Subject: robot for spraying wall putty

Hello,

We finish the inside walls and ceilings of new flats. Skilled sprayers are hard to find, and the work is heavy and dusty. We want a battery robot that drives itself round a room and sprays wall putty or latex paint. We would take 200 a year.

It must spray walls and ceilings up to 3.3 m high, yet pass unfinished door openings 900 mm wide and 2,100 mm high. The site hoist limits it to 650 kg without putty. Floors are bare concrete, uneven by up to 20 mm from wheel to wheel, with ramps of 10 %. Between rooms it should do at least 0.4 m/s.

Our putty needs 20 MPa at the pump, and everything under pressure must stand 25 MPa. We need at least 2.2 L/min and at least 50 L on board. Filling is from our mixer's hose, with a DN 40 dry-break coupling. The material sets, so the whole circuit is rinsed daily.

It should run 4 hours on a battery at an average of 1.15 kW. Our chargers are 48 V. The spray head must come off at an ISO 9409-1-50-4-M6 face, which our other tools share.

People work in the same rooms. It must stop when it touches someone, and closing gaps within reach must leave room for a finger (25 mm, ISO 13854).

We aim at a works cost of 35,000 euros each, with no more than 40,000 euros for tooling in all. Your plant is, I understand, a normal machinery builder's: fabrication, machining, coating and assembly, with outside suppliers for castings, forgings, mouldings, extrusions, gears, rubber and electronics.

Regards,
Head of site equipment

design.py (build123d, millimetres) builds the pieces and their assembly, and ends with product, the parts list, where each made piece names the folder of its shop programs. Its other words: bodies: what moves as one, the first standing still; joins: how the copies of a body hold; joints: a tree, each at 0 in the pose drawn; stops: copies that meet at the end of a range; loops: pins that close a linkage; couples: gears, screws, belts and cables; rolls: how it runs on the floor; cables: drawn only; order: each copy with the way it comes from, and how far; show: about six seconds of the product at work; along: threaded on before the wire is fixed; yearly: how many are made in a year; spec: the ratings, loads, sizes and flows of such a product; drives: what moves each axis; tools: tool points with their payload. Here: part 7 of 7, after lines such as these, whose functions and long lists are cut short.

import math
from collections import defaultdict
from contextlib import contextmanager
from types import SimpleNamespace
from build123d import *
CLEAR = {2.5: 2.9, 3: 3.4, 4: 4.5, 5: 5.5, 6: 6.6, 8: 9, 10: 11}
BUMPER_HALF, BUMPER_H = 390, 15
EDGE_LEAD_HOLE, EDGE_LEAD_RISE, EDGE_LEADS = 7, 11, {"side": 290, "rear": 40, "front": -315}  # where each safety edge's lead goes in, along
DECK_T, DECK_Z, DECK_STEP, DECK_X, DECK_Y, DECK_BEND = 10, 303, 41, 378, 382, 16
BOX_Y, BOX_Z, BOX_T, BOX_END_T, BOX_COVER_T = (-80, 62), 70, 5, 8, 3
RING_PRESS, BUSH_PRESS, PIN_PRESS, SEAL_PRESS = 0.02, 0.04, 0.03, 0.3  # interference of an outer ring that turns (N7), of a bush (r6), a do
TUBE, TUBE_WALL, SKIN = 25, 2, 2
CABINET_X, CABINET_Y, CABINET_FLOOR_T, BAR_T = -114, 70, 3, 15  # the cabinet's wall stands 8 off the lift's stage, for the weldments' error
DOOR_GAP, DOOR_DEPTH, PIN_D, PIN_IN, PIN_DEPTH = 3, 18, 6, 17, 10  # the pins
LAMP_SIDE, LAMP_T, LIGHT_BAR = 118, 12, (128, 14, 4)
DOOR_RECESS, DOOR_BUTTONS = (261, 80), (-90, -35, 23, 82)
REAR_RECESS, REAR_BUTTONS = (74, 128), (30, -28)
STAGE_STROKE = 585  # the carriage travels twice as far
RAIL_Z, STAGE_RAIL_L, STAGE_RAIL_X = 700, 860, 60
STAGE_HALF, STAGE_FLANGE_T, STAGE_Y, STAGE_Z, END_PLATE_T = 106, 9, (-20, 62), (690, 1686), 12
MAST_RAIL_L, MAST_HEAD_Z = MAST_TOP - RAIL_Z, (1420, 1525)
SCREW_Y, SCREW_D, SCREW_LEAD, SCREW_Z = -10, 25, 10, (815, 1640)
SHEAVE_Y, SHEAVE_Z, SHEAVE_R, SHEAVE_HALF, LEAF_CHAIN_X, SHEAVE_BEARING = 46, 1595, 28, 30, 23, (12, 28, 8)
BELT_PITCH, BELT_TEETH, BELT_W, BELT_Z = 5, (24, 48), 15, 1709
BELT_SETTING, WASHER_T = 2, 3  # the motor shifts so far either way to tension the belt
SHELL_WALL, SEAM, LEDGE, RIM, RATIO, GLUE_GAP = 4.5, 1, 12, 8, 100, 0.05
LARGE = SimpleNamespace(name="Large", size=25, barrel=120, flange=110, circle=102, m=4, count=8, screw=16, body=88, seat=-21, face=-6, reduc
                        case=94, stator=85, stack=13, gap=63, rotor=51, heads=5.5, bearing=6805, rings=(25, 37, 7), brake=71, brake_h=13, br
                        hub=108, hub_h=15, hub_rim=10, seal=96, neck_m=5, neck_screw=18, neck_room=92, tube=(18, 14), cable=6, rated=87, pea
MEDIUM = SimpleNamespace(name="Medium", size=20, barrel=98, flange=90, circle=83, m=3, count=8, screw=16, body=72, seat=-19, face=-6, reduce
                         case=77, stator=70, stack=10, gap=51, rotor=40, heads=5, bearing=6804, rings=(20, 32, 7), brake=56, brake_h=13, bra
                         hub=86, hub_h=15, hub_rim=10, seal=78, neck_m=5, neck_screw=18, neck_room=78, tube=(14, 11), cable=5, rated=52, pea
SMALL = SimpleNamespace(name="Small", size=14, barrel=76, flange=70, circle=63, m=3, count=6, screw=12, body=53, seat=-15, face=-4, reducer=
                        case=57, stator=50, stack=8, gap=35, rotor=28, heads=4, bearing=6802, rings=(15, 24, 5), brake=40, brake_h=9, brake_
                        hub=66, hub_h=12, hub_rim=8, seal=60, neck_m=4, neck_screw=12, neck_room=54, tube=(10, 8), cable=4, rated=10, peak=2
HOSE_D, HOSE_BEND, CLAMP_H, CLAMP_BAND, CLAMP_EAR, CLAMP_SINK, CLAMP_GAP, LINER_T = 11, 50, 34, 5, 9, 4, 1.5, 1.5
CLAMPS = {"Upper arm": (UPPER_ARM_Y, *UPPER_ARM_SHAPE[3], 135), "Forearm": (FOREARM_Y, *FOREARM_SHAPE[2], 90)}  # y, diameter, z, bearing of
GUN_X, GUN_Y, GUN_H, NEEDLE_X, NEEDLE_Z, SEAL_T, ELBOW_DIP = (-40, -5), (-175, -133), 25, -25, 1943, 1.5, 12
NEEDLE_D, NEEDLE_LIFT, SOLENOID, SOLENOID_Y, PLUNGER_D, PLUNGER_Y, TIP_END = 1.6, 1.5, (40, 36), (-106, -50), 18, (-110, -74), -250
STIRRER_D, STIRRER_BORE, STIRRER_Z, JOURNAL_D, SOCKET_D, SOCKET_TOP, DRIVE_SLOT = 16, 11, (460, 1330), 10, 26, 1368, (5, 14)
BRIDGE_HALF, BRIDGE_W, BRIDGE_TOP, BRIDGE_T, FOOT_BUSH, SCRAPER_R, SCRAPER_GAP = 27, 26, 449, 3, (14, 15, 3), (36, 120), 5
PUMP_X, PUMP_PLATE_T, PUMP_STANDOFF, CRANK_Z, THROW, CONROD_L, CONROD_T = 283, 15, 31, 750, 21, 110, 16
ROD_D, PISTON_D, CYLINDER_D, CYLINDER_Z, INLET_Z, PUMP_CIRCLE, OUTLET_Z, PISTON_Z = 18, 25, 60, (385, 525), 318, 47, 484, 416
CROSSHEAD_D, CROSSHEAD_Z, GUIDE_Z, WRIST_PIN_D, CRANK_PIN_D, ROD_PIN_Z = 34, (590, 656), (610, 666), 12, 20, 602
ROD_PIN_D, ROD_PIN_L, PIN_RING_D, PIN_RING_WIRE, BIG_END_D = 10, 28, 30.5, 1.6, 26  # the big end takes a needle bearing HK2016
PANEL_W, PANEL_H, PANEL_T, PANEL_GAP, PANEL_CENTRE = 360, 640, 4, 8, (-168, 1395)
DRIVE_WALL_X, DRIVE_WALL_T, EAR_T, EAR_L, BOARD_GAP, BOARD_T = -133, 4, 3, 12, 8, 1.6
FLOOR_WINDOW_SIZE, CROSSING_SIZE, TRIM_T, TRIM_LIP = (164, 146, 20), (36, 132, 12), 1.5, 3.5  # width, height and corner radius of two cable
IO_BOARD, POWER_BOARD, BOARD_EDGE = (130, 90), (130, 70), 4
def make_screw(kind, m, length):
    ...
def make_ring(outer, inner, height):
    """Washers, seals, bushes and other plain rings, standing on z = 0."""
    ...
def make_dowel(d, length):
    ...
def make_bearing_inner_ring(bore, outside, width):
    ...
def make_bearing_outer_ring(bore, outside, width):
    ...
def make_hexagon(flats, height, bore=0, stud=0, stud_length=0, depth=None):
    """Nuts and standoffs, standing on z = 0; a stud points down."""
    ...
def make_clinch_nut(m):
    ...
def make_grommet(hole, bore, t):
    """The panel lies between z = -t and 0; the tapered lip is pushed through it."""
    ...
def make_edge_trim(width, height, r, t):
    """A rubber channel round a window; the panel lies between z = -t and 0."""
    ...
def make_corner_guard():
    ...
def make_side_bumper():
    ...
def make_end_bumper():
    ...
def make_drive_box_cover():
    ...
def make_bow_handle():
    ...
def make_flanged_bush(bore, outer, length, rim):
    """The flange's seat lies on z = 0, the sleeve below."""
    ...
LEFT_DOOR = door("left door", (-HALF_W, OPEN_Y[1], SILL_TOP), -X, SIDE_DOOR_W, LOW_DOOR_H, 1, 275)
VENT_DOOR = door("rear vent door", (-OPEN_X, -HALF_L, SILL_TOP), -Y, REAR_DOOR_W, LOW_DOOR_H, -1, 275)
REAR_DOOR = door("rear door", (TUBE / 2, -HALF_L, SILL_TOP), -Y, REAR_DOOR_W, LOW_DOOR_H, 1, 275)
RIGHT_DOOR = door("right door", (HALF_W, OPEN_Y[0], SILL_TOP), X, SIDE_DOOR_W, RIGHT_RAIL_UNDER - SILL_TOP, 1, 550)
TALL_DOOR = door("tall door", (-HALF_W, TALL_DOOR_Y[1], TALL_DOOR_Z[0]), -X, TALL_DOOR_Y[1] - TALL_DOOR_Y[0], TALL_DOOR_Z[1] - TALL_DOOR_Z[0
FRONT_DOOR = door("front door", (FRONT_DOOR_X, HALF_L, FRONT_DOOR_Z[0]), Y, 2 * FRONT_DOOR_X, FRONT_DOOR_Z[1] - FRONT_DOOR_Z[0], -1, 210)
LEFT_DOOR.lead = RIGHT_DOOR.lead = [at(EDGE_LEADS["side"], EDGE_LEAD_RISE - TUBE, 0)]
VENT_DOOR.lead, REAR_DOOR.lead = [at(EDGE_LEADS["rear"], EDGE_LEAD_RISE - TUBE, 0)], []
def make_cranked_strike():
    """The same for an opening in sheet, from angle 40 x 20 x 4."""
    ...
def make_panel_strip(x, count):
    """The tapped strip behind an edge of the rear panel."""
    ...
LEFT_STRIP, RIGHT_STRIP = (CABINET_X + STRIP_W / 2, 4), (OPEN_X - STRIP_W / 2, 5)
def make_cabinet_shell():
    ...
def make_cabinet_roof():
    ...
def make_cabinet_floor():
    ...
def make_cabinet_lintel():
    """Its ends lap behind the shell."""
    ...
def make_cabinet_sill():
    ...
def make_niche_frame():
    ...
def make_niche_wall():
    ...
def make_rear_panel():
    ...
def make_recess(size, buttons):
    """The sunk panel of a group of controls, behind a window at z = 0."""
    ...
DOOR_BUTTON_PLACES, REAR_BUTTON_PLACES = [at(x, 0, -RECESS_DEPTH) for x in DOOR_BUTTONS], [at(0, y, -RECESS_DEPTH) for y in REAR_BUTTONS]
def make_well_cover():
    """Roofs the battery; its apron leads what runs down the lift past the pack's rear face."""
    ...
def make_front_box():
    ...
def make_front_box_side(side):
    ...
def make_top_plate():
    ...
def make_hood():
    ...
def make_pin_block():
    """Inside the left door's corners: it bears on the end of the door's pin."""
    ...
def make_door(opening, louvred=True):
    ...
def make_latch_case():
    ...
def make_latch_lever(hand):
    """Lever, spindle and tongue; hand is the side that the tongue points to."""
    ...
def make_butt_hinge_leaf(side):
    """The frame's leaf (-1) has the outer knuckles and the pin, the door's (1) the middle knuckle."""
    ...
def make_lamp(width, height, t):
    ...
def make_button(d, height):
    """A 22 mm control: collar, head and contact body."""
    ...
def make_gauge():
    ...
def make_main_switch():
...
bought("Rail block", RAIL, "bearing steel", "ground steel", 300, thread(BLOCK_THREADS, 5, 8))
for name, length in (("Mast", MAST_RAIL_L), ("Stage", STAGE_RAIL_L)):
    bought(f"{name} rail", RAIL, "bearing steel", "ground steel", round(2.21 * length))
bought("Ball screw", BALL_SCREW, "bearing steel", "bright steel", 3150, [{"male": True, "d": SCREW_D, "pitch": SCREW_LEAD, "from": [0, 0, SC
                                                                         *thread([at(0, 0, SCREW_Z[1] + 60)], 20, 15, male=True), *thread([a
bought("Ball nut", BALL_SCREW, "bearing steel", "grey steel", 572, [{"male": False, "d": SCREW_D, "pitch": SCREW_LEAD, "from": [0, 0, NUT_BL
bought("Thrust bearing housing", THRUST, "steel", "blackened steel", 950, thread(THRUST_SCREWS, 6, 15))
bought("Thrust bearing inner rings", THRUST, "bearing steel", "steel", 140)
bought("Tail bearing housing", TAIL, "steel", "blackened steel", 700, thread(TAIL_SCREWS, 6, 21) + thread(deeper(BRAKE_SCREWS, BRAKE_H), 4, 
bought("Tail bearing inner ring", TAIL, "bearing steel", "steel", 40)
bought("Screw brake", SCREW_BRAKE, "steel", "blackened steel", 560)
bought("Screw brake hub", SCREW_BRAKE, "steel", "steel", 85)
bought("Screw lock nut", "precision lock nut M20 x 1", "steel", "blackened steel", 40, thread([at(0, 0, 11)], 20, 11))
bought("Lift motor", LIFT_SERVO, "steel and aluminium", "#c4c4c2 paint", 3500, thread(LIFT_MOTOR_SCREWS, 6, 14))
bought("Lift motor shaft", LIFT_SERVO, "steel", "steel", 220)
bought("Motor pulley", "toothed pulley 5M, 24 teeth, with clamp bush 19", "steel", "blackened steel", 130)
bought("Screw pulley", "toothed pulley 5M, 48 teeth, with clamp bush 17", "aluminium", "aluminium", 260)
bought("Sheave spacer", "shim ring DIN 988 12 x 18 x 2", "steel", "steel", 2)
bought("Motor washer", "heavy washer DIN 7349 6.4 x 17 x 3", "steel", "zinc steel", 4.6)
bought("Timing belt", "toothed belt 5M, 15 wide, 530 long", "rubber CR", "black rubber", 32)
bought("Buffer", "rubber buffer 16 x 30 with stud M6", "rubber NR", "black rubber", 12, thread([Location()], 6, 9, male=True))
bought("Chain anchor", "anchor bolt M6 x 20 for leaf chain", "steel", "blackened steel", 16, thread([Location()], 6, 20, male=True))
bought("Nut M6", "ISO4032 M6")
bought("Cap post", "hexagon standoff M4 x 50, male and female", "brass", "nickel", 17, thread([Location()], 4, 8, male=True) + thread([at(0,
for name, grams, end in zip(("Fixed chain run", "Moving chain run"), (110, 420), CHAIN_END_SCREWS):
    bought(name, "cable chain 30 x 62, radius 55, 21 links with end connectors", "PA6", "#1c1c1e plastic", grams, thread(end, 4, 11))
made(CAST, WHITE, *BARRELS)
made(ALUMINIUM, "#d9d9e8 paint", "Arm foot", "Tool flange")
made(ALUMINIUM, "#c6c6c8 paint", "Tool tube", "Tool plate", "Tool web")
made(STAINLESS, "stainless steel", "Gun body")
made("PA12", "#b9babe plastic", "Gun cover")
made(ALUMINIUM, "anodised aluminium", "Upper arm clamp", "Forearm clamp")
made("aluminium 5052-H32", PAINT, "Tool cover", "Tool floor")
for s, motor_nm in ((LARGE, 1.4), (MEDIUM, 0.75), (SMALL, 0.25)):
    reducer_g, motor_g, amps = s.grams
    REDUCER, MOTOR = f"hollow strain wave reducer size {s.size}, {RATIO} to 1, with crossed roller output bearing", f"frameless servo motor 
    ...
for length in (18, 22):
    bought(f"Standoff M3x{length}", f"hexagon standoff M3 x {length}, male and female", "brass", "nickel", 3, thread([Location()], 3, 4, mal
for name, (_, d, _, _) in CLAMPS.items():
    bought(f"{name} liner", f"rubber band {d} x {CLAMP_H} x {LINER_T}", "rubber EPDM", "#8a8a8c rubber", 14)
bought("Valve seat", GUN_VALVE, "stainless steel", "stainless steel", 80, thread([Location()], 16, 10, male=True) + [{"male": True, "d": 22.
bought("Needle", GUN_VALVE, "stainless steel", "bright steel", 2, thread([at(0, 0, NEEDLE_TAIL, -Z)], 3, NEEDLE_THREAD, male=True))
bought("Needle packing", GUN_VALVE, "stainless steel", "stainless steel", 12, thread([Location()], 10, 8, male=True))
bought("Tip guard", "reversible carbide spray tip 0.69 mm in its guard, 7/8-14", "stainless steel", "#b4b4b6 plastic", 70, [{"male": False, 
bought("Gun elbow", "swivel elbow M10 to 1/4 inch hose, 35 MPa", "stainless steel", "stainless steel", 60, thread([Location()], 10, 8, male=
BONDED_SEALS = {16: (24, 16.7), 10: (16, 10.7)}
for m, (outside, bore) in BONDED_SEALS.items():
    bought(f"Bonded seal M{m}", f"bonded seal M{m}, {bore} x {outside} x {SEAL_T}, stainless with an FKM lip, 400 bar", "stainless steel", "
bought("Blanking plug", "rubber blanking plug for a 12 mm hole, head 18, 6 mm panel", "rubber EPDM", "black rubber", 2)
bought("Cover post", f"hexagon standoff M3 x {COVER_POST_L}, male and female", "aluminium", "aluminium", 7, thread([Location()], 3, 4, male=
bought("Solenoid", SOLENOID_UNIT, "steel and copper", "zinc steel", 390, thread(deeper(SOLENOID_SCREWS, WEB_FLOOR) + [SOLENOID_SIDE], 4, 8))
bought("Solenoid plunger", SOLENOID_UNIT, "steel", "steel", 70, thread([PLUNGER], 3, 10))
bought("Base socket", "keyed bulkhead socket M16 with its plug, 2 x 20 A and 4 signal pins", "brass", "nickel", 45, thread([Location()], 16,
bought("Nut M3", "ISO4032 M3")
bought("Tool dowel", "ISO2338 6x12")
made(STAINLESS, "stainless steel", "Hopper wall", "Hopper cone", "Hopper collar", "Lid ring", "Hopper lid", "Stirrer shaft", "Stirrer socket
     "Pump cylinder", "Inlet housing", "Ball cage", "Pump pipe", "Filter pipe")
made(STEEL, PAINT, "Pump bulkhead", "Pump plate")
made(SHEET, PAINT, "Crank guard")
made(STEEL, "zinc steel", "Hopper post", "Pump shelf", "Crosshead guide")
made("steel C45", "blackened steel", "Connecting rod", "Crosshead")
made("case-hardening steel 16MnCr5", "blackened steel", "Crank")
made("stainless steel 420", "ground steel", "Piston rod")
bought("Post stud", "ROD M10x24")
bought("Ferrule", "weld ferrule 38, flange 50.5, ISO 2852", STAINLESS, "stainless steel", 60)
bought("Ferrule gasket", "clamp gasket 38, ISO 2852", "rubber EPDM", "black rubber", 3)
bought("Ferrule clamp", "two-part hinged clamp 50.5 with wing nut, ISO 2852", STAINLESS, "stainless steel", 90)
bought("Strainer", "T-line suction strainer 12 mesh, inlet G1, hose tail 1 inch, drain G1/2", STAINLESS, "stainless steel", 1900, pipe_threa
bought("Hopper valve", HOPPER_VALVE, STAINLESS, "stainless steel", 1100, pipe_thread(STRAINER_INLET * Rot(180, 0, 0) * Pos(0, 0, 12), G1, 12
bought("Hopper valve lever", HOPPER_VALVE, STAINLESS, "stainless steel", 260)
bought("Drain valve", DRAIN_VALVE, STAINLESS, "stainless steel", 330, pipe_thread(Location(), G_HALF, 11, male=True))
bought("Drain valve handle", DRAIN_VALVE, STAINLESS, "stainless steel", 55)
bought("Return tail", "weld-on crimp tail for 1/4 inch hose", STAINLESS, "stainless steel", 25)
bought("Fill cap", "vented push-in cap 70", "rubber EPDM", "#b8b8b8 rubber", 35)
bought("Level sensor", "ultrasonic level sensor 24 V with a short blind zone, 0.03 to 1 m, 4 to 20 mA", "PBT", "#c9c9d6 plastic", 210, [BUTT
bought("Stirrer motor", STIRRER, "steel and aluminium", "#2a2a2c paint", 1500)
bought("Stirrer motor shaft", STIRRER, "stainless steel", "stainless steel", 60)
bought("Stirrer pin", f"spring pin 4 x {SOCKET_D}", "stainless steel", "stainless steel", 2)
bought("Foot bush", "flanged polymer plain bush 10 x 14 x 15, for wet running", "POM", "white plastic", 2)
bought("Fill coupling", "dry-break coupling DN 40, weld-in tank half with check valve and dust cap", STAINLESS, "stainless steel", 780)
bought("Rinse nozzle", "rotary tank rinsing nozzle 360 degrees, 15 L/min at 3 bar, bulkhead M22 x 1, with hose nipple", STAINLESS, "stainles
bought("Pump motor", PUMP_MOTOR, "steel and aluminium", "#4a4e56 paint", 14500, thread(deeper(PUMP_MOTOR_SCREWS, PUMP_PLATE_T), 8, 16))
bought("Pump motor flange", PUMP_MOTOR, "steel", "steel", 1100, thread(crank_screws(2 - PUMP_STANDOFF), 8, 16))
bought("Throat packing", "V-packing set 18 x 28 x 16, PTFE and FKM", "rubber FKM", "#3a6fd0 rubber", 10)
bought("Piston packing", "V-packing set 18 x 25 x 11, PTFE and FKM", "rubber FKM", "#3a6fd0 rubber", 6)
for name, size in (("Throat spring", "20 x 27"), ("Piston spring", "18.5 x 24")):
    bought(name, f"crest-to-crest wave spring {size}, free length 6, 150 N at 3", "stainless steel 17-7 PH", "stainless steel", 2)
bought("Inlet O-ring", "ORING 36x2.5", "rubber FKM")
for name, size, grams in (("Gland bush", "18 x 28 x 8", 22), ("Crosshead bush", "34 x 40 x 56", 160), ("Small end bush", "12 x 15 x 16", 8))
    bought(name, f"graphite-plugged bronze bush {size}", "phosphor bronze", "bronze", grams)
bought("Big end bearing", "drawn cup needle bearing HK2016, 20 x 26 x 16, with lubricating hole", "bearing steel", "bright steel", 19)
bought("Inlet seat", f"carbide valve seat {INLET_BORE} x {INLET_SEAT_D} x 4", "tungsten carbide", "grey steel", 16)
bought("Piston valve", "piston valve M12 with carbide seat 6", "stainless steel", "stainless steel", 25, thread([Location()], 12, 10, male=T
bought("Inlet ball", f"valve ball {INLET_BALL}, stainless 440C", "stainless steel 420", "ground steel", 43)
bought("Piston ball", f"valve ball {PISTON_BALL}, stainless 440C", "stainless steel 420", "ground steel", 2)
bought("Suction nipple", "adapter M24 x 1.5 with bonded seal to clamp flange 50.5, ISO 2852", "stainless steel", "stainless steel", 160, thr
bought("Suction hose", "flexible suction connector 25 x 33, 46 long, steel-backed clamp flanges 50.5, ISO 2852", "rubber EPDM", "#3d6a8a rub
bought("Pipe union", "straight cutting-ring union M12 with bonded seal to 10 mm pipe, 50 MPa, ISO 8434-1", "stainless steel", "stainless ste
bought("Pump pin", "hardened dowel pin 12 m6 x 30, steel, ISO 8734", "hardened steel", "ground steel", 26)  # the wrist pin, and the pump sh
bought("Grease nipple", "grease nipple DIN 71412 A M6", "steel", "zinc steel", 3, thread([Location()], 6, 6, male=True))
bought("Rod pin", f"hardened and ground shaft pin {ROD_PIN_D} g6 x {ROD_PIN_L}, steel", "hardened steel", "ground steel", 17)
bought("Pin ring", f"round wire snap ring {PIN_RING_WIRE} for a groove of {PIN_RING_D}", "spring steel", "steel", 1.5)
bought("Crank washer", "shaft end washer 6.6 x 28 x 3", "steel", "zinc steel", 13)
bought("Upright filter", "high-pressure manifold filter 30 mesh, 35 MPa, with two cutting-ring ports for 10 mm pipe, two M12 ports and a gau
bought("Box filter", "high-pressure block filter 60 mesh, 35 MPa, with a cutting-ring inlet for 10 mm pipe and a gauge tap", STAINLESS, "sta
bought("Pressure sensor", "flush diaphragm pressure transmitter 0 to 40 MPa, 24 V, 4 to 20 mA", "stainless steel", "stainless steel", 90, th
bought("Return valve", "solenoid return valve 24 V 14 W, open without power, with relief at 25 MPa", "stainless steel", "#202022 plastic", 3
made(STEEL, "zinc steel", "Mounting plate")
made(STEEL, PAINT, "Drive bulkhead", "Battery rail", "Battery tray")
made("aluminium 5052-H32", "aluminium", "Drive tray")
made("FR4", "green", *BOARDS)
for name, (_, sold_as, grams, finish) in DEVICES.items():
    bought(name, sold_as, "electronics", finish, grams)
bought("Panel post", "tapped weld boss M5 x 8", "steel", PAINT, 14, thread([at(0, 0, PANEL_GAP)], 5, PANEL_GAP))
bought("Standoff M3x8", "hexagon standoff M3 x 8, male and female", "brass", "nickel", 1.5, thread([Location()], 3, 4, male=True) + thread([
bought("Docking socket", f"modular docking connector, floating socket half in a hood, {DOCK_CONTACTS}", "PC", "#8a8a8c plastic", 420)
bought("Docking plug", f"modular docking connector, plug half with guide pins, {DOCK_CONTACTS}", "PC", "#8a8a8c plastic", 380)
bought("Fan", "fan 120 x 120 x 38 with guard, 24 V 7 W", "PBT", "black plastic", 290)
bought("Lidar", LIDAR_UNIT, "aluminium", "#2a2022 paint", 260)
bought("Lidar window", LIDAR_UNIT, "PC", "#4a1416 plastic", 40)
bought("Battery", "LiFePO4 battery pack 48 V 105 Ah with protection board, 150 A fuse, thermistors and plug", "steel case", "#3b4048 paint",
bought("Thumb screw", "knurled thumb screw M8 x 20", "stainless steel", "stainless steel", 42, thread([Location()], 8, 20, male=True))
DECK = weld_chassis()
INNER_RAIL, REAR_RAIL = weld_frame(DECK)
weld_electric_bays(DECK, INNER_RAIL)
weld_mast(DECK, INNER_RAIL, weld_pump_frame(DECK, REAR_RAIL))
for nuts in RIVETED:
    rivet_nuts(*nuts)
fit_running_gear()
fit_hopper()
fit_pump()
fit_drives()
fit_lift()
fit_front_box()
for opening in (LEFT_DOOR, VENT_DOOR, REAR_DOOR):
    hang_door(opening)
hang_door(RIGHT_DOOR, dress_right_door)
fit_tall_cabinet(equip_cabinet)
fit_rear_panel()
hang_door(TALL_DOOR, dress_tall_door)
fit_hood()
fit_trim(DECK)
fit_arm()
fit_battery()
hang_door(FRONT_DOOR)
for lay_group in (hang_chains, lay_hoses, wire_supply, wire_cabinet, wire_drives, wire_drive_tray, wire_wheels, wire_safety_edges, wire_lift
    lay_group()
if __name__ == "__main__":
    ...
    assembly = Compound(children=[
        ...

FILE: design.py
        *copies("Fill cap", make_fill_cap()),  # Fill cap
        *copies("Fill coupling", make_fill_coupling()),  # Fill coupling
        *copies("Rinse nozzle", make_rinse_nozzle()),  # Rinse nozzle
        *copies("Stirrer shaft", make_stirrer_shaft()),  # Stirrer shaft
        *copies("Stirrer foot", make_stirrer_foot()),  # Stirrer foot
        *copies("Stirrer socket", make_stirrer_socket()),  # Stirrer socket
        *copies("Scraper", make_scraper()),  # Scraper
        *copies("Bearing bridge", make_bearing_bridge()),  # Bearing bridge
        *copies("Foot bush", make_flanged_bush(JOURNAL_D, FOOT_BUSH[0] + BUSH_PRESS, *FOOT_BUSH[1:])),  # Foot bush
        *copies("Paddle", make_paddle()),  # Paddle
        *copies("Stirrer pin", make_dowel(4, SOCKET_D)),  # Stirrer pin
        *copies("Pump motor", make_pump_motor()),  # Pump motor
        *copies("Pump motor flange", make_pump_motor_flange()),  # Pump motor flange
        *copies("Crank", make_crank()),  # Crank
        *copies("Pump cylinder", make_pump_cylinder()),  # Pump cylinder
        *copies("Piston rod", make_piston_rod()),  # Piston rod
        *copies("Piston packing", make_ring(PISTON_D + 2 * LIP, ROD_D - LIP, PISTON_PACKING_H)),  # Piston packing
        *copies("Piston spring", make_ring(24, 18.5, SPRING_H + SPRING_BITE)),  # Piston spring
        *copies("Piston ball", make_ball(PISTON_BALL)),  # Piston ball
        *copies("Piston valve", make_piston_valve()),  # Piston valve
        *copies("Throat packing", make_ring(PACKING_D, ROD_D - 2 * LIP, PACKING_H)),  # Throat packing
        *copies("Throat spring", make_ring(27, 20, SPRING_H + SPRING_BITE)),  # Throat spring
        *copies("Gland bush", make_ring(PACKING_D - 0.04, ROD_D + 0.06, GLAND_H)),  # Gland bush
        *copies("Pump shelf", make_pump_shelf()),  # Pump shelf
        *copies("Inlet housing", make_inlet_housing()),  # Inlet housing
        *copies("Inlet seat", make_ring(INLET_SEAT_D - GLUE_GAP, INLET_BORE, 4)),  # Inlet seat
        *copies("Inlet ball", make_ball(INLET_BALL)),  # Inlet ball
        *copies("Ball cage", make_ball_cage()),  # Ball cage
        *copies("Inlet O-ring", make_o_ring(36, 2.5)),  # Inlet O-ring
        *copies("Suction nipple", make_suction_nipple()),  # Suction nipple
        *copies("Suction hose", make_suction_hose()),  # Suction hose
        *copies("Pipe union", make_pipe_union()),  # Pipe union
        *copies("Pump pipe", make_pipe(PUMP_PIPE)),  # Pump pipe
        *copies("Filter pipe", make_pipe(FILTER_PIPE)),  # Filter pipe
        *copies("Crosshead", make_crosshead()),  # Crosshead
        *copies("Connecting rod", make_connecting_rod()),  # Connecting rod
        *copies("Small end bush", make_ring(WRIST_PIN_D + 3.03, WRIST_PIN_D + 0.07, CONROD_T)),  # Small end bush
        *copies("Big end bearing", make_big_end_bearing()),  # Big end bearing
        *copies("Grease nipple", make_adapter(6, 6, 7, 3, 6.5, 7, 1.5)),  # Grease nipple
        *copies("Pump pin", make_dowel(WRIST_PIN_D, 30)),  # Pump pin
        *copies("Crosshead guide", make_crosshead_guide()),  # Crosshead guide
        *copies("Crosshead bush", make_ring(CROSSHEAD_D + 6 + BUSH_PRESS, CROSSHEAD_D, GUIDE_Z[1] - GUIDE_Z[0])),  # Crosshead bush
        *copies("Rod pin", make_dowel(ROD_PIN_D - 0.01, ROD_PIN_L)),  # Rod pin
        *copies("Pin ring", make_pin_ring()),  # Pin ring
        *copies("Crank washer", make_ring(28, CLEAR[6], 3)),  # Crank washer
        *copies("Upright filter", make_upright_filter()),  # Upright filter
        *copies("Pressure sensor", make_screw_in_device(20, 30)),  # Pressure sensor
        *copies("Return valve", make_screw_in_device(34, 36)),  # Return valve
        *copies("Box filter", make_box_filter()),  # Box filter
        *copies("Crank guard", make_crank_guard()),  # Crank guard
        *copies("Drive tray", make_drive_tray()),  # Drive tray
        *copies("Docking socket", make_docking_socket()),  # Docking socket
        *copies("Docking plug", make_docking_plug()),  # Docking plug
        *copies("Traction drive", make_device("Traction drive")),  # Traction drive
        *copies("Steering drive", make_device("Steering drive")),  # Steering drive
        *copies("Grommet 24", make_grommet(24, 19, BOX_T)),  # Grommet 24
        *copies("Grommet 40", make_grommet(40, 33, DECK_T)),  # Grommet 40
        *copies("Arm controller", make_device("Arm controller")),  # Arm controller
        *copies("Lift drive", make_device("Lift drive")),  # Lift drive
        *copies("Pump drive", make_device("Pump drive")),  # Pump drive
        *copies("Fan", make_fan()),  # Fan
        *copies("Junction box", make_device("Junction box")),  # Junction box
        *copies("Mast rail", make_profile_rail(MAST_RAIL_L)),  # Mast rail
        *copies("Rail block", make_guide_block()),  # Rail block
        *copies("Buffer", make_buffer()),  # Buffer
        *copies("Nut block", make_nut_block()),  # Nut block
        *copies("Ball screw", make_ball_screw()),  # Ball screw
        *copies("Ball nut", make_ball_nut()),  # Ball nut
        *copies("Chain anchor", make_chain_anchor()),  # Chain anchor
        *copies("Tail bearing housing", make_tail_bearing_housing()),  # Tail bearing housing
        *copies("Tail bearing inner ring", make_ring(28, 20, 16)),  # Tail bearing inner ring
        *copies("Screw brake", make_screw_brake()),  # Screw brake
        *copies("Screw brake hub", make_screw_brake_hub()),  # Screw brake hub
        *copies("Thrust bearing housing", make_thrust_bearing_housing()),  # Thrust bearing housing
        *copies("Thrust bearing inner rings", make_ring(30, 20, STAGE_Z[1] - SCREW_Z[1])),  # Thrust bearing inner rings
        *copies("Screw lock nut", make_ring(32, 20, 11)),  # Screw lock nut
        *copies("Stage", make_stage()),  # Stage
        *copies("Grommet 12", make_grommet(12, 8, STAGE_FLANGE_T)),  # Grommet 12
        *copies("Stage foot", make_stage_foot()),  # Stage foot
        *copies("Stage rail", make_profile_rail(STAGE_RAIL_L)),  # Stage rail
        *copies("Carriage stop", make_carriage_stop()),  # Carriage stop
        *copies("Sheave", make_sheave()),  # Sheave
        *copies("Sheave axle", make_sheave_axle()),  # Sheave axle
        *copies("Bearing 6001 inner ring", make_bearing_inner_ring(*SHEAVE_BEARING)),  # Bearing 6001 inner ring
        *copies("Bearing 6001 outer ring", make_bearing_outer_ring(*SHEAVE_BEARING)),  # Bearing 6001 outer ring
        *copies("Sheave spacer", make_ring(18, 12.1, PILLOW_X - SHEAVE_HALF)),  # Sheave spacer
        *copies("Sheave block", make_sheave_block()),  # Sheave block
        *copies("Carriage plate", make_carriage_plate()),  # Carriage plate
        *copies("Nut M6", make_hexagon(10, 5.2, 6)),  # Nut M6

        *copies("Stage head", make_stage_head()),  # Stage head
        *copies("Lift motor", make_lift_motor()),  # Lift motor
        *copies("Lift motor shaft", make_dowel(19, 99)),  # Lift motor shaft
        *copies("Motor washer", make_ring(17, 6.4, WASHER_T)),  # Motor washer
        *copies("Screw pulley", make_timing_pulley(BELT_TEETH[1], 17)),  # Screw pulley
        *copies("Motor pulley", make_timing_pulley(BELT_TEETH[0], 19)),  # Motor pulley
        *copies("Timing belt", make_timing_belt()),  # Timing belt
        *copies("Stage cover", make_stage_cover()),  # Stage cover
        *copies("Cap post", make_hexagon(7, 50, 4, 4, 8, 10)),  # Cap post
        *copies("Stage cap", make_stage_cap()),  # Stage cap
        *copies("Clinch nut M4", make_clinch_nut(4)),  # Clinch nut M4
        *copies("Left cheek", make_cheek(-1)),  # Left cheek
        *copies("Right cheek", make_cheek(1)),  # Right cheek
        *copies("Shelf", make_shelf()),  # Shelf
        *copies("Shelf bracket", make_shelf_bracket()),  # Shelf bracket
        *copies("Side cover", make_side_cover()),  # Side cover
        *copies("Light bar", make_lamp(*LIGHT_BAR)),  # Light bar
        *copies("Chain arm", make_chain_arm()),  # Chain arm
        *copies("Chain guide", make_chain_guide()),  # Chain guide
        *copies("Fixed chain run", make_cable_chain(False)),  # Fixed chain run
        *copies("Moving chain run", make_cable_chain(True)),  # Moving chain run
        *copies("Chain hood", make_chain_hood()),  # Chain hood
        *copies("Hood skirt", make_hood_skirt()),  # Hood skirt
        *copies("Height sensor", make_device("Height sensor")),  # Height sensor
        *copies("Front box", make_front_box()),  # Front box
        *copies("Well cover", make_well_cover()),  # Well cover
        *copies("Front box left side", make_front_box_side(-1)),  # Front box left side
        *copies("Front box right side", make_front_box_side(1)),  # Front box right side
        *copies("Cranked strike", make_cranked_strike()),  # Cranked strike
        *copies("Signal lamp", make_lamp(LAMP_SIDE, LAMP_SIDE, LAMP_T)),  # Signal lamp
        *copies("Door pin", make_dowel(PIN_D, 36)),  # Door pin
        *copies("Door washer", make_ring(12, PIN_D + 0.2, DOOR_GAP)),  # Door washer
        *copies("Left door", make_door(LEFT_DOOR)),  # Left door
        *copies("Pin block", make_pin_block()),  # Pin block
        *copies("Clinch nut M3", make_clinch_nut(3)),  # Clinch nut M3
        *copies("Latch case", make_latch_case()),  # Latch case
        *copies("Left latch lever", make_latch_lever(-1)),  # Left latch lever
        *copies("Rear vent door", make_door(VENT_DOOR)),  # Rear vent door
        *copies("Right latch lever", make_latch_lever(1)),  # Right latch lever
        *copies("Rear door", make_door(REAR_DOOR)),  # Rear door
        *copies("Right door", make_door(RIGHT_DOOR)),  # Right door
        *copies("Cabinet shell", make_cabinet_shell()),  # Cabinet shell
        *copies("Cabinet floor", make_cabinet_floor()),  # Cabinet floor
        *copies("Niche wall", make_niche_wall()),  # Niche wall
        *copies("Niche frame", make_niche_frame()),  # Niche frame
        *copies("Cabinet sill", make_cabinet_sill()),  # Cabinet sill
        *copies("Cabinet lintel", make_cabinet_lintel()),  # Cabinet lintel
        *copies("Cabinet roof", make_cabinet_roof()),  # Cabinet roof
        *copies("Left panel strip", make_panel_strip(*LEFT_STRIP)),  # Left panel strip
        *copies("Panel post", make_ring(18, 5, PANEL_GAP)),  # Panel post
        *copies("Mounting plate", make_mounting_plate()),  # Mounting plate
        *copies("Computer", make_device("Computer")),  # Computer
        *copies("Router", make_device("Router")),  # Router
        *copies("Safety relay", make_device("Safety relay")),  # Safety relay
        *copies("Converter 24 V", make_device("Converter 24 V")),  # Converter 24 V
        *copies("Converter 12 V", make_device("Converter 12 V")),  # Converter 12 V
        *copies("Inertial unit", make_device("Inertial unit")),  # Inertial unit
        *copies("Main fuse", make_device("Main fuse")),  # Main fuse
        *copies("Contactor", make_device("Contactor")),  # Contactor
        *copies("Terminal block", make_device("Terminal block")),  # Terminal block
        *copies("Precharge unit", make_device("Precharge unit")),  # Precharge unit
        *copies("Standoff M3x8", make_hexagon(5, BOARD_GAP, 3, 3, 4, 6)),  # Standoff M3x8
        *copies("IO board", make_board(IO_BOARD)),  # IO board
        *copies("Power board", make_board(POWER_BOARD)),  # Power board
        *copies("Grommet 20", make_grommet(20, 15, SKIN)),  # Grommet 20
        *copies("Floor trim", make_edge_trim(*FLOOR_WINDOW_SIZE, CABINET_FLOOR_T)),  # Floor trim
        *copies("Bulkhead trim", make_edge_trim(*CROSSING_SIZE, DRIVE_WALL_T)),  # Bulkhead trim
        *copies("Lidar", make_lidar()),  # Lidar
        *copies("Lidar window", make_lidar_window()),  # Lidar window
        *copies("Main switch", make_main_switch()),  # Main switch
        *copies("Main switch lever", make_main_switch_lever()),  # Main switch lever
        *copies("Speaker", make_speaker()),  # Speaker
        *copies("Rear panel", make_rear_panel()),  # Rear panel
        *copies("Rear recess", make_recess(REAR_RECESS, REAR_BUTTON_PLACES)),  # Rear recess
        *copies("Emergency stop button", make_button(44, 24)),  # Emergency stop button
        *copies("Halt button", make_button(32, 13)),  # Halt button
        *copies("Tall door", make_door(TALL_DOOR)),  # Tall door
        *copies("Door recess", make_recess(DOOR_RECESS, DOOR_BUTTON_PLACES)),  # Door recess
        *copies("Start button", make_button(36, 13)),  # Start button
        *copies("Reset button", make_button(36, 13)),  # Reset button
        *copies("Top plate", make_top_plate()),  # Top plate
        *copies("Hood", make_hood()),  # Hood
        *copies("Pressure gauge", make_gauge()),  # Pressure gauge
        *copies("Drive box cover", make_drive_box_cover()),  # Drive box cover
        *copies("Bow handle", make_bow_handle()),  # Bow handle
        *copies("Corner guard", make_corner_guard()),  # Corner guard
        *copies("Side bumper", make_side_bumper()),  # Side bumper
        *copies("End bumper", make_end_bumper()),  # End bumper
        *copies("Lead sleeve", make_ring(EDGE_LEAD_HOLE - 0.1, 4.5, TUBE)),  # Lead sleeve
        *copies("Arm foot", make_arm_foot()),  # Arm foot
        *copies("Base socket", make_adapter(16, 10, 19, 5, 18, 22, 0)),  # Base socket
        *copies("Shoulder housing", make_link("Shoulder housing")),  # Shoulder housing
        *copies("Large reducer housing", make_reducer_housing(LARGE)),  # Large reducer housing
        *copies("Large reducer output", make_reducer_output(LARGE)),  # Large reducer output
        *copies("Large wave generator", make_wave_generator(LARGE)),  # Large wave generator
        *copies("Large cable tube", make_cable_tube(LARGE)),  # Large cable tube
        *copies("Large rotor shaft", make_rotor_shaft(LARGE)),  # Large rotor shaft
        *copies("Large rotor", make_ring(LARGE.gap, LARGE.rotor, LARGE.stack + 2)),  # Large rotor
        *copies("Large motor case", make_motor_case(LARGE)),  # Large motor case
        *copies("Large stator", make_stator(LARGE)),  # Large stator
        *copies("Bearing 6805 inner ring", make_bearing_inner_ring(*LARGE.rings)),  # Bearing 6805 inner ring
        *copies("Bearing 6805 outer ring", make_bearing_outer_ring(*LARGE.rings)),  # Bearing 6805 outer ring
        *copies("Large brake", make_brake(LARGE)),  # Large brake
        *copies("Large brake hub", make_ring(LARGE.rings[1] - 2.2, LARGE.rings[0] - 1, LARGE.brake_h - 1)),  # Large brake hub
        *copies("Large motor encoder ring", make_ring(LARGE.brake_circle - 7, LARGE.rings[0] - 1, 2)),  # Large motor encoder ring
        *copies("Large output encoder ring", make_ring(LARGE.brake_circle - 16, LARGE.tube[0] + GLUE_GAP, 2)),  # Large output encoder ring
        *copies("Standoff M3x22", make_hexagon(5, 22, 3, 3, 4, 7)),  # Standoff M3x22
        *copies("Large joint drive", make_joint_drive(LARGE)),  # Large joint drive
        *copies("Large tube bush", make_tube_bush(LARGE)),  # Large tube bush
        *copies("Large joint seal", make_ring(LARGE.flange + SEAL_PRESS, LARGE.seal, -LARGE.face)),  # Large joint seal
        *copies("Large output hub", make_output_hub(LARGE)),  # Large output hub
        *copies("Upper arm", make_link("Upper arm")),  # Upper arm
        *copies("Large joint cap", make_joint_cap(LARGE)),  # Large joint cap
        *copies("Medium reducer housing", make_reducer_housing(MEDIUM)),  # Medium reducer housing
        *copies("Medium reducer output", make_reducer_output(MEDIUM)),  # Medium reducer output
        *copies("Medium wave generator", make_wave_generator(MEDIUM)),  # Medium wave generator
        *copies("Medium cable tube", make_cable_tube(MEDIUM)),  # Medium cable tube
        *copies("Medium rotor shaft", make_rotor_shaft(MEDIUM)),  # Medium rotor shaft
        *copies("Medium rotor", make_ring(MEDIUM.gap, MEDIUM.rotor, MEDIUM.stack + 2)),  # Medium rotor
        *copies("Medium motor case", make_motor_case(MEDIUM)),  # Medium motor case
        *copies("Medium stator", make_stator(MEDIUM)),  # Medium stator
        *copies("Bearing 6804 inner ring", make_bearing_inner_ring(*MEDIUM.rings)),  # Bearing 6804 inner ring
        *copies("Bearing 6804 outer ring", make_bearing_outer_ring(*MEDIUM.rings)),  # Bearing 6804 outer ring
        *copies("Medium brake", make_brake(MEDIUM)),  # Medium brake
        *copies("Medium brake hub", make_ring(MEDIUM.rings[1] - 2.2, MEDIUM.rings[0] - 1, MEDIUM.brake_h - 1)),  # Medium brake hub
        *copies("Medium motor encoder ring", make_ring(MEDIUM.brake_circle - 7, MEDIUM.rings[0] - 1, 2)),  # Medium motor encoder ring
        *copies("Medium output encoder ring", make_ring(MEDIUM.brake_circle - 16, MEDIUM.tube[0] + GLUE_GAP, 2)),  # Medium output encoder ring
        *copies("Medium joint drive", make_joint_drive(MEDIUM)),  # Medium joint drive
        *copies("Medium tube bush", make_tube_bush(MEDIUM)),  # Medium tube bush
        *copies("Medium joint seal", make_ring(MEDIUM.flange + SEAL_PRESS, MEDIUM.seal, -MEDIUM.face)),  # Medium joint seal
        *copies("Medium output hub", make_output_hub(MEDIUM)),  # Medium output hub
        *copies("Medium joint cap", make_joint_cap(MEDIUM)),  # Medium joint cap
        *copies("Upper arm liner", make_ring(CLAMPS["Upper arm"][1] + 2 * LINER_T, CLAMPS["Upper arm"][1], CLAMP_H)),  # Upper arm liner
        *copies("Upper arm clamp", make_clamp_half(CLAMPS["Upper arm"][1])),  # Upper arm clamp
        *copies("Forearm", make_link("Forearm")),  # Forearm
        *copies("Small reducer housing", make_reducer_housing(SMALL)),  # Small reducer housing
        *copies("Small reducer output", make_reducer_output(SMALL)),  # Small reducer output
        *copies("Small wave generator", make_wave_generator(SMALL)),  # Small wave generator
        *copies("Small cable tube", make_cable_tube(SMALL)),  # Small cable tube
        *copies("Small rotor shaft", make_rotor_shaft(SMALL)),  # Small rotor shaft
        *copies("Small rotor", make_ring(SMALL.gap, SMALL.rotor, SMALL.stack + 2)),  # Small rotor
        *copies("Small motor case", make_motor_case(SMALL)),  # Small motor case
        *copies("Small stator", make_stator(SMALL)),  # Small stator
        *copies("Bearing 6802 inner ring", make_bearing_inner_ring(*SMALL.rings)),  # Bearing 6802 inner ring
        *copies("Bearing 6802 outer ring", make_bearing_outer_ring(*SMALL.rings)),  # Bearing 6802 outer ring
        *copies("Small brake", make_brake(SMALL)),  # Small brake
        *copies("Small brake hub", make_ring(SMALL.rings[1] - 2.2, SMALL.rings[0] - 1, SMALL.brake_h - 1)),  # Small brake hub
        *copies("Small motor encoder ring", make_ring(SMALL.brake_circle - 7, SMALL.rings[0] - 1, 2)),  # Small motor encoder ring
        *copies("Small output encoder ring", make_ring(SMALL.brake_circle - 16, SMALL.tube[0] + GLUE_GAP, 2)),  # Small output encoder ring
        *copies("Standoff M3x18", make_hexagon(5, 18, 3, 3, 4, 7)),  # Standoff M3x18
        *copies("Small joint drive", make_joint_drive(SMALL)),  # Small joint drive
        *copies("Small tube bush", make_tube_bush(SMALL)),  # Small tube bush
        *copies("Small joint seal", make_ring(SMALL.flange + SEAL_PRESS, SMALL.seal, -SMALL.face)),  # Small joint seal
        *copies("Small output hub", make_output_hub(SMALL)),  # Small output hub
        *copies("Small joint cap", make_joint_cap(SMALL)),  # Small joint cap
        *copies("Forearm liner", make_ring(CLAMPS["Forearm"][1] + 2 * LINER_T, CLAMPS["Forearm"][1], CLAMP_H)),  # Forearm liner
        *copies("Forearm clamp", make_clamp_half(CLAMPS["Forearm"][1])),  # Forearm clamp
        *copies("First wrist housing", make_link("First wrist housing")),  # First wrist housing
        *copies("Second wrist housing", make_link("Second wrist housing")),  # Second wrist housing
        *copies("Tool flange", make_tool_flange()),  # Tool flange
        *copies("Tool dowel", make_dowel(6, 12)),  # Tool dowel
        *copies("Tool tube", make_tool_tube()),  # Tool tube
        *copies("Tool web", make_tool_web()),  # Tool web
        *copies("Tool plate", make_tool_plate()),  # Tool plate
        *copies("Solenoid", make_solenoid()),  # Solenoid
        *copies("Solenoid plunger", make_solenoid_plunger()),  # Solenoid plunger
        *copies("Gun body", make_gun_body()),  # Gun body
        *copies("Bonded seal M16", make_ring(*BONDED_SEALS[16], SEAL_T)),  # Bonded seal M16
        *copies("Bonded seal M10", make_ring(*BONDED_SEALS[10], SEAL_T)),  # Bonded seal M10
        *copies("Gun elbow", make_gun_elbow()),  # Gun elbow
        *copies("Gun cover", make_gun_cover()),  # Gun cover
        *copies("Blanking plug", make_blanking_plug()),  # Blanking plug
        *copies("Valve driver", make_device("Valve driver")),  # Valve driver
        *copies("Cover post", make_hexagon(5.5, COVER_POST_L, 3, 3, 4, 8)),  # Cover post
        *copies("Valve seat", make_valve_seat()),  # Valve seat
        *copies("Needle packing", make_adapter(10, 8, 17, 4, 0, 0, NEEDLE_D + 0.04)),  # Needle packing
        *copies("Needle", make_needle()),  # Needle
        *copies("Nut M3", make_hexagon(5.5, 2.4, 3)),  # Nut M3
        *copies("Tip guard", make_tip_guard()),  # Tip guard
        *copies("Tool floor", make_tool_floor()),  # Tool floor
        *copies("Tool cover", make_tool_cover()),  # Tool cover
        *copies("Battery", make_battery()),  # Battery
        *copies("Thumb screw", make_thumb_screw(8, 20)),  # Thumb screw
        *copies("Front door", make_door(FRONT_DOOR)),  # Front door
        *copies("Frame hinge leaf", make_butt_hinge_leaf(-1)),  # Frame hinge leaf
        *copies("Door hinge leaf", make_butt_hinge_leaf(1)),  # Door hinge leaf
        *copies("Button screw M3x6", make_screw("Button", 3, 6)),  # Button screw M3x6
        *copies("Button screw M4x8", make_screw("Button", 4, 8)),  # Button screw M4x8
        *copies("Button screw M4x10", make_screw("Button", 4, 10)),  # Button screw M4x10
        *copies("Button screw M4x16", make_screw("Button", 4, 16)),  # Button screw M4x16
        *copies("Button screw M4x30", make_screw("Button", 4, 30)),  # Button screw M4x30
        *copies("Button screw M5x10", make_screw("Button", 5, 10)),  # Button screw M5x10
        *copies("Button screw M6x20", make_screw("Button", 6, 20)),  # Button screw M6x20
        *copies("Button screw M10x30", make_screw("Button", 10, 30)),  # Button screw M10x30
        *copies("Cap screw M3x12", make_screw("Cap", 3, 12)),  # Cap screw M3x12
        *copies("Cap screw M3x16", make_screw("Cap", 3, 16)),  # Cap screw M3x16
        *copies("Cap screw M4x12", make_screw("Cap", 4, 12)),  # Cap screw M4x12
        *copies("Cap screw M4x16", make_screw("Cap", 4, 16)),  # Cap screw M4x16
        *copies("Cap screw M4x45", make_screw("Cap", 4, 45)),  # Cap screw M4x45
        *copies("Cap screw M5x12", make_screw("Cap", 5, 12)),  # Cap screw M5x12
        *copies("Cap screw M5x20", make_screw("Cap", 5, 20)),  # Cap screw M5x20
        *copies("Cap screw M5x30", make_screw("Cap", 5, 30)),  # Cap screw M5x30
        *copies("Cap screw M6x12", make_screw("Cap", 6, 12)),  # Cap screw M6x12
        *copies("Cap screw M6x25", make_screw("Cap", 6, 25)),  # Cap screw M6x25
        *copies("Cap screw M6x50", make_screw("Cap", 6, 50)),  # Cap screw M6x50
        *copies("Cap screw M6x140", make_screw("Cap", 6, 140)),  # Cap screw M6x140
        *copies("Cap screw M8x20", make_screw("Cap", 8, 20)),  # Cap screw M8x20
        *copies("Cap screw M8x30", make_screw("Cap", 8, 30)),  # Cap screw M8x30
        *copies("Cap screw M8x45", make_screw("Cap", 8, 45)),  # Cap screw M8x45
        *copies("Cap screw M10x35", make_screw("Cap", 10, 35)),  # Cap screw M10x35
        *copies("Countersunk screw M3x10", make_screw("Countersunk", 3, 10)),  # Countersunk screw M3x10
        *copies("Countersunk screw M4x12", make_screw("Countersunk", 4, 12)),  # Countersunk screw M4x12
        *copies("Countersunk screw M5x18", make_screw("Countersunk", 5, 18)),  # Countersunk screw M5x18
        *copies("Countersunk screw M6x20", make_screw("Countersunk", 6, 20)),  # Countersunk screw M6x20
        *copies("Countersunk screw M6x30", make_screw("Countersunk", 6, 30)),  # Countersunk screw M6x30
        *copies("Countersunk screw M8x35", make_screw("Countersunk", 8, 35)),  # Countersunk screw M8x35
        *copies("Countersunk screw M8x45", make_screw("Countersunk", 8, 45)),  # Countersunk screw M8x45
    ])

product = {
    "name": "Wall putty spraying robot",
    "yearly": 200,

    "pieces": PIECES, "bodies": BODIES, "joins": JOINS, "joints": JOINTS, "stops": STOPS, "loops": LOOPS, "couples": COUPLES, "drives": DRIVES, "order": ORDER,
    "tools": [{"on": "Tip guard-1", "at": [NEEDLE_X, TIP_END, NEEDLE_Z], "payload_kg": 1}],  # the pull of the filled hose; the tool itself weighs 2.3 kg
    "rolls": {"along": [1, 0, 0], "wheels": [["wheel rear left", "Drive tyre-1"], ["wheel rear right", "Idler tyre-1"], ["wheel front left", "Idler tyre-2"], ["wheel front right", "Drive tyre-2"]], "driven_by": "wheel rear left"},  # the front right wheel drives too
    # Rails
    #   48 V, 125 A: battery - main switch - main fuse - two contactors in series - terminal block (10 mm cables, 25 mm2); 1.15 kW on average.
    #   The precharge unit fills the drives' capacitors past the second contactor, then closes it. The pack has a fuse of its own.
    #   24 V, 15 A: the fuse's 20 A branch - converter - power board, which fuses the safety relay, IO board, fans, junction box, actuators and 12 V converter.
    #   24 V actuators, 7.5 A: power board - third contact of the safety relay - actuator supply of the junction box - stirrer and return valve;
    #   and from the same contact - 24 V input of the lift drive - both lift brakes, upper height sensor and side light.
    #   12 V, 8 A: converter - computer (35 W), router (6 W), two lidars (7 W each) and inertial unit, each on a lead of its own.
    # Drives
    #   Traction motors (20 A, 50 A peak): 11 mm cables of 4 x 2.5 mm2, and 6 mm ones for encoder and brake, each parted at a slip ring in the steering bore.
    #   Steering motors (6 A, 15 A peak): 8 mm cables of 4 x 0.75 mm2 with encoder pairs.
    #   Their six drives sit on the tray; its trunk (2 x 6 mm2, fused at 50 A), CAN, the stop channels and all motor cables pass the docking connector.
    #   Lift motor (20 A, 60 A peak): 11 mm cable of 4 x 2.5 mm2 in a hanging loop, and a 6 mm one for encoder, both brakes, upper height sensor and side light.
    #   The screw's brake closes with the motor's; the computer closes both if the height sensors and the motor's encoder disagree.
    #   Pump motor (40 A, 80 A peak): 14 mm cable of 4 x 6 mm2, and a 6 mm one for the encoder.
    #   Arm: arm controller - 10 mm cable (2 x 4 mm2) in the cable chain - base socket - from drive to drive through the six hollow joints (2 x 2.5, 1.5 and 0.75 mm2
    #   with CAN) - valve driver in the tool, which switches the gun's solenoid. Each joint drive has its motor, brake and two encoder rings.
    # Inputs and small loads
    #   IO board: start and halt buttons, the reset button's second contact; two signal lamps, the door's light bar and the speaker.
    #   Junction box (24 V from the power board, CAN from the lift drive): pressure and level sensors, lower height sensor, rear halt button, right lamp, two light bars.
    #   Both emergency stops lie in series on the safety relay's two channels, each on a cable of its own. The relay drops both contactors and
    #   the actuator supply: drives and stirrer lose power, the brakes close, the gun's spring shuts it and the return valve opens.
    #   Its two contacts for the contactors also feed the safe torque off inputs of all eight servo drives and the arm controller's stop input, so a motor that generates can't keep the drives alive:
    #   relay - 6 mm cable (5 x 0.5 mm2, with the lift's 24 V) - lift drive, and from there on 4 mm cables to pump drive and arm controller, and through the docking connector from wheel drive to wheel drive.
    #   Its reset loop runs through the reset button's first contact and the mirror contacts of both contactors.
    #   The four safety edges round the deck lie in series, closed by 8.2 kOhm, at a second safety relay in the drive bay, whose two channels lie in series with the emergency stops; its 24 V come by the same cable.
    #   The robot travels at 0.5 m/s, with a lidar watching whichever side leads. It sprays at 0.1 m/s, and starts runs to the left with 470 mm at that speed, all others with 200 mm; there it stops 7 mm after an edge trips.
    # A lead to a button, lamp, sensor or coil is one cable of two to six cores; plugs, hose ferrules, ties and the spare length at each joint are not drawn
    # The spray hose is a thermoplastic DN 6 for 31 MPa with a least bend radius of 40; it is laid at 50, and rolls at 55 in the chain.
    # Its steel braid bonds the gun to the frame. 2.47 L/min at 20 MPa leave about 15 MPa at the tip.
    "cables": CABLES,
    "show": [
        {"move": {"base": 90, "wrist 2": 90, "lift": 60}, "seconds": 1.1},
        {"move": {"shoulder": 20, "elbow": 80, "wrist 1": -100, "gun valve": NEEDLE_LIFT}, "seconds": 1},
        {"move": {"lift": STAGE_STROKE, "shoulder": 12, "elbow": 28, "wrist 1": -40, "pump crank": 720, "stirrer": 360}, "seconds": 1.6},
        {"move": {"roll": -400, "wrist 3": 90, "pump crank": 1440, "stirrer": 720}, "seconds": 1.2},
        {"move": {"lift": 100, "shoulder": 20, "elbow": 80, "wrist 1": -100, "wrist 3": 0, "pump crank": 2160, "stirrer": 1080}, "seconds": 1.3},
        {"move": {"gun valve": 0, "steer rear left": -45, "steer rear right": 45, "steer front left": 45, "steer front right": -45}, "seconds": 0.7},
    ],
    "spec": {
        "size": [2 * BUMPER_HALF, 2 * BUMPER_HALF, None], "grams": 570000, "volts": 48, "watts": 1150, "run_hours": 4,
        "mates": [["Tool flange-1", "PCD 50"]],
        "loads": [{"in": "Pump cylinder-1", "bar": 250}, {"in": "Gun body-1", "bar": 250}],
        "flows": [{"of": "putty", "bar": 200, "in": spot(GUN_ELBOW * ELBOW_NOSE, 0, 0, -8), "out": spot(NEEDLE, 0, 0, 30), "open": {"gun valve": NEEDLE_LIFT}, "shut": {"gun valve": 0}, "bore": 0.7}],
    },
}
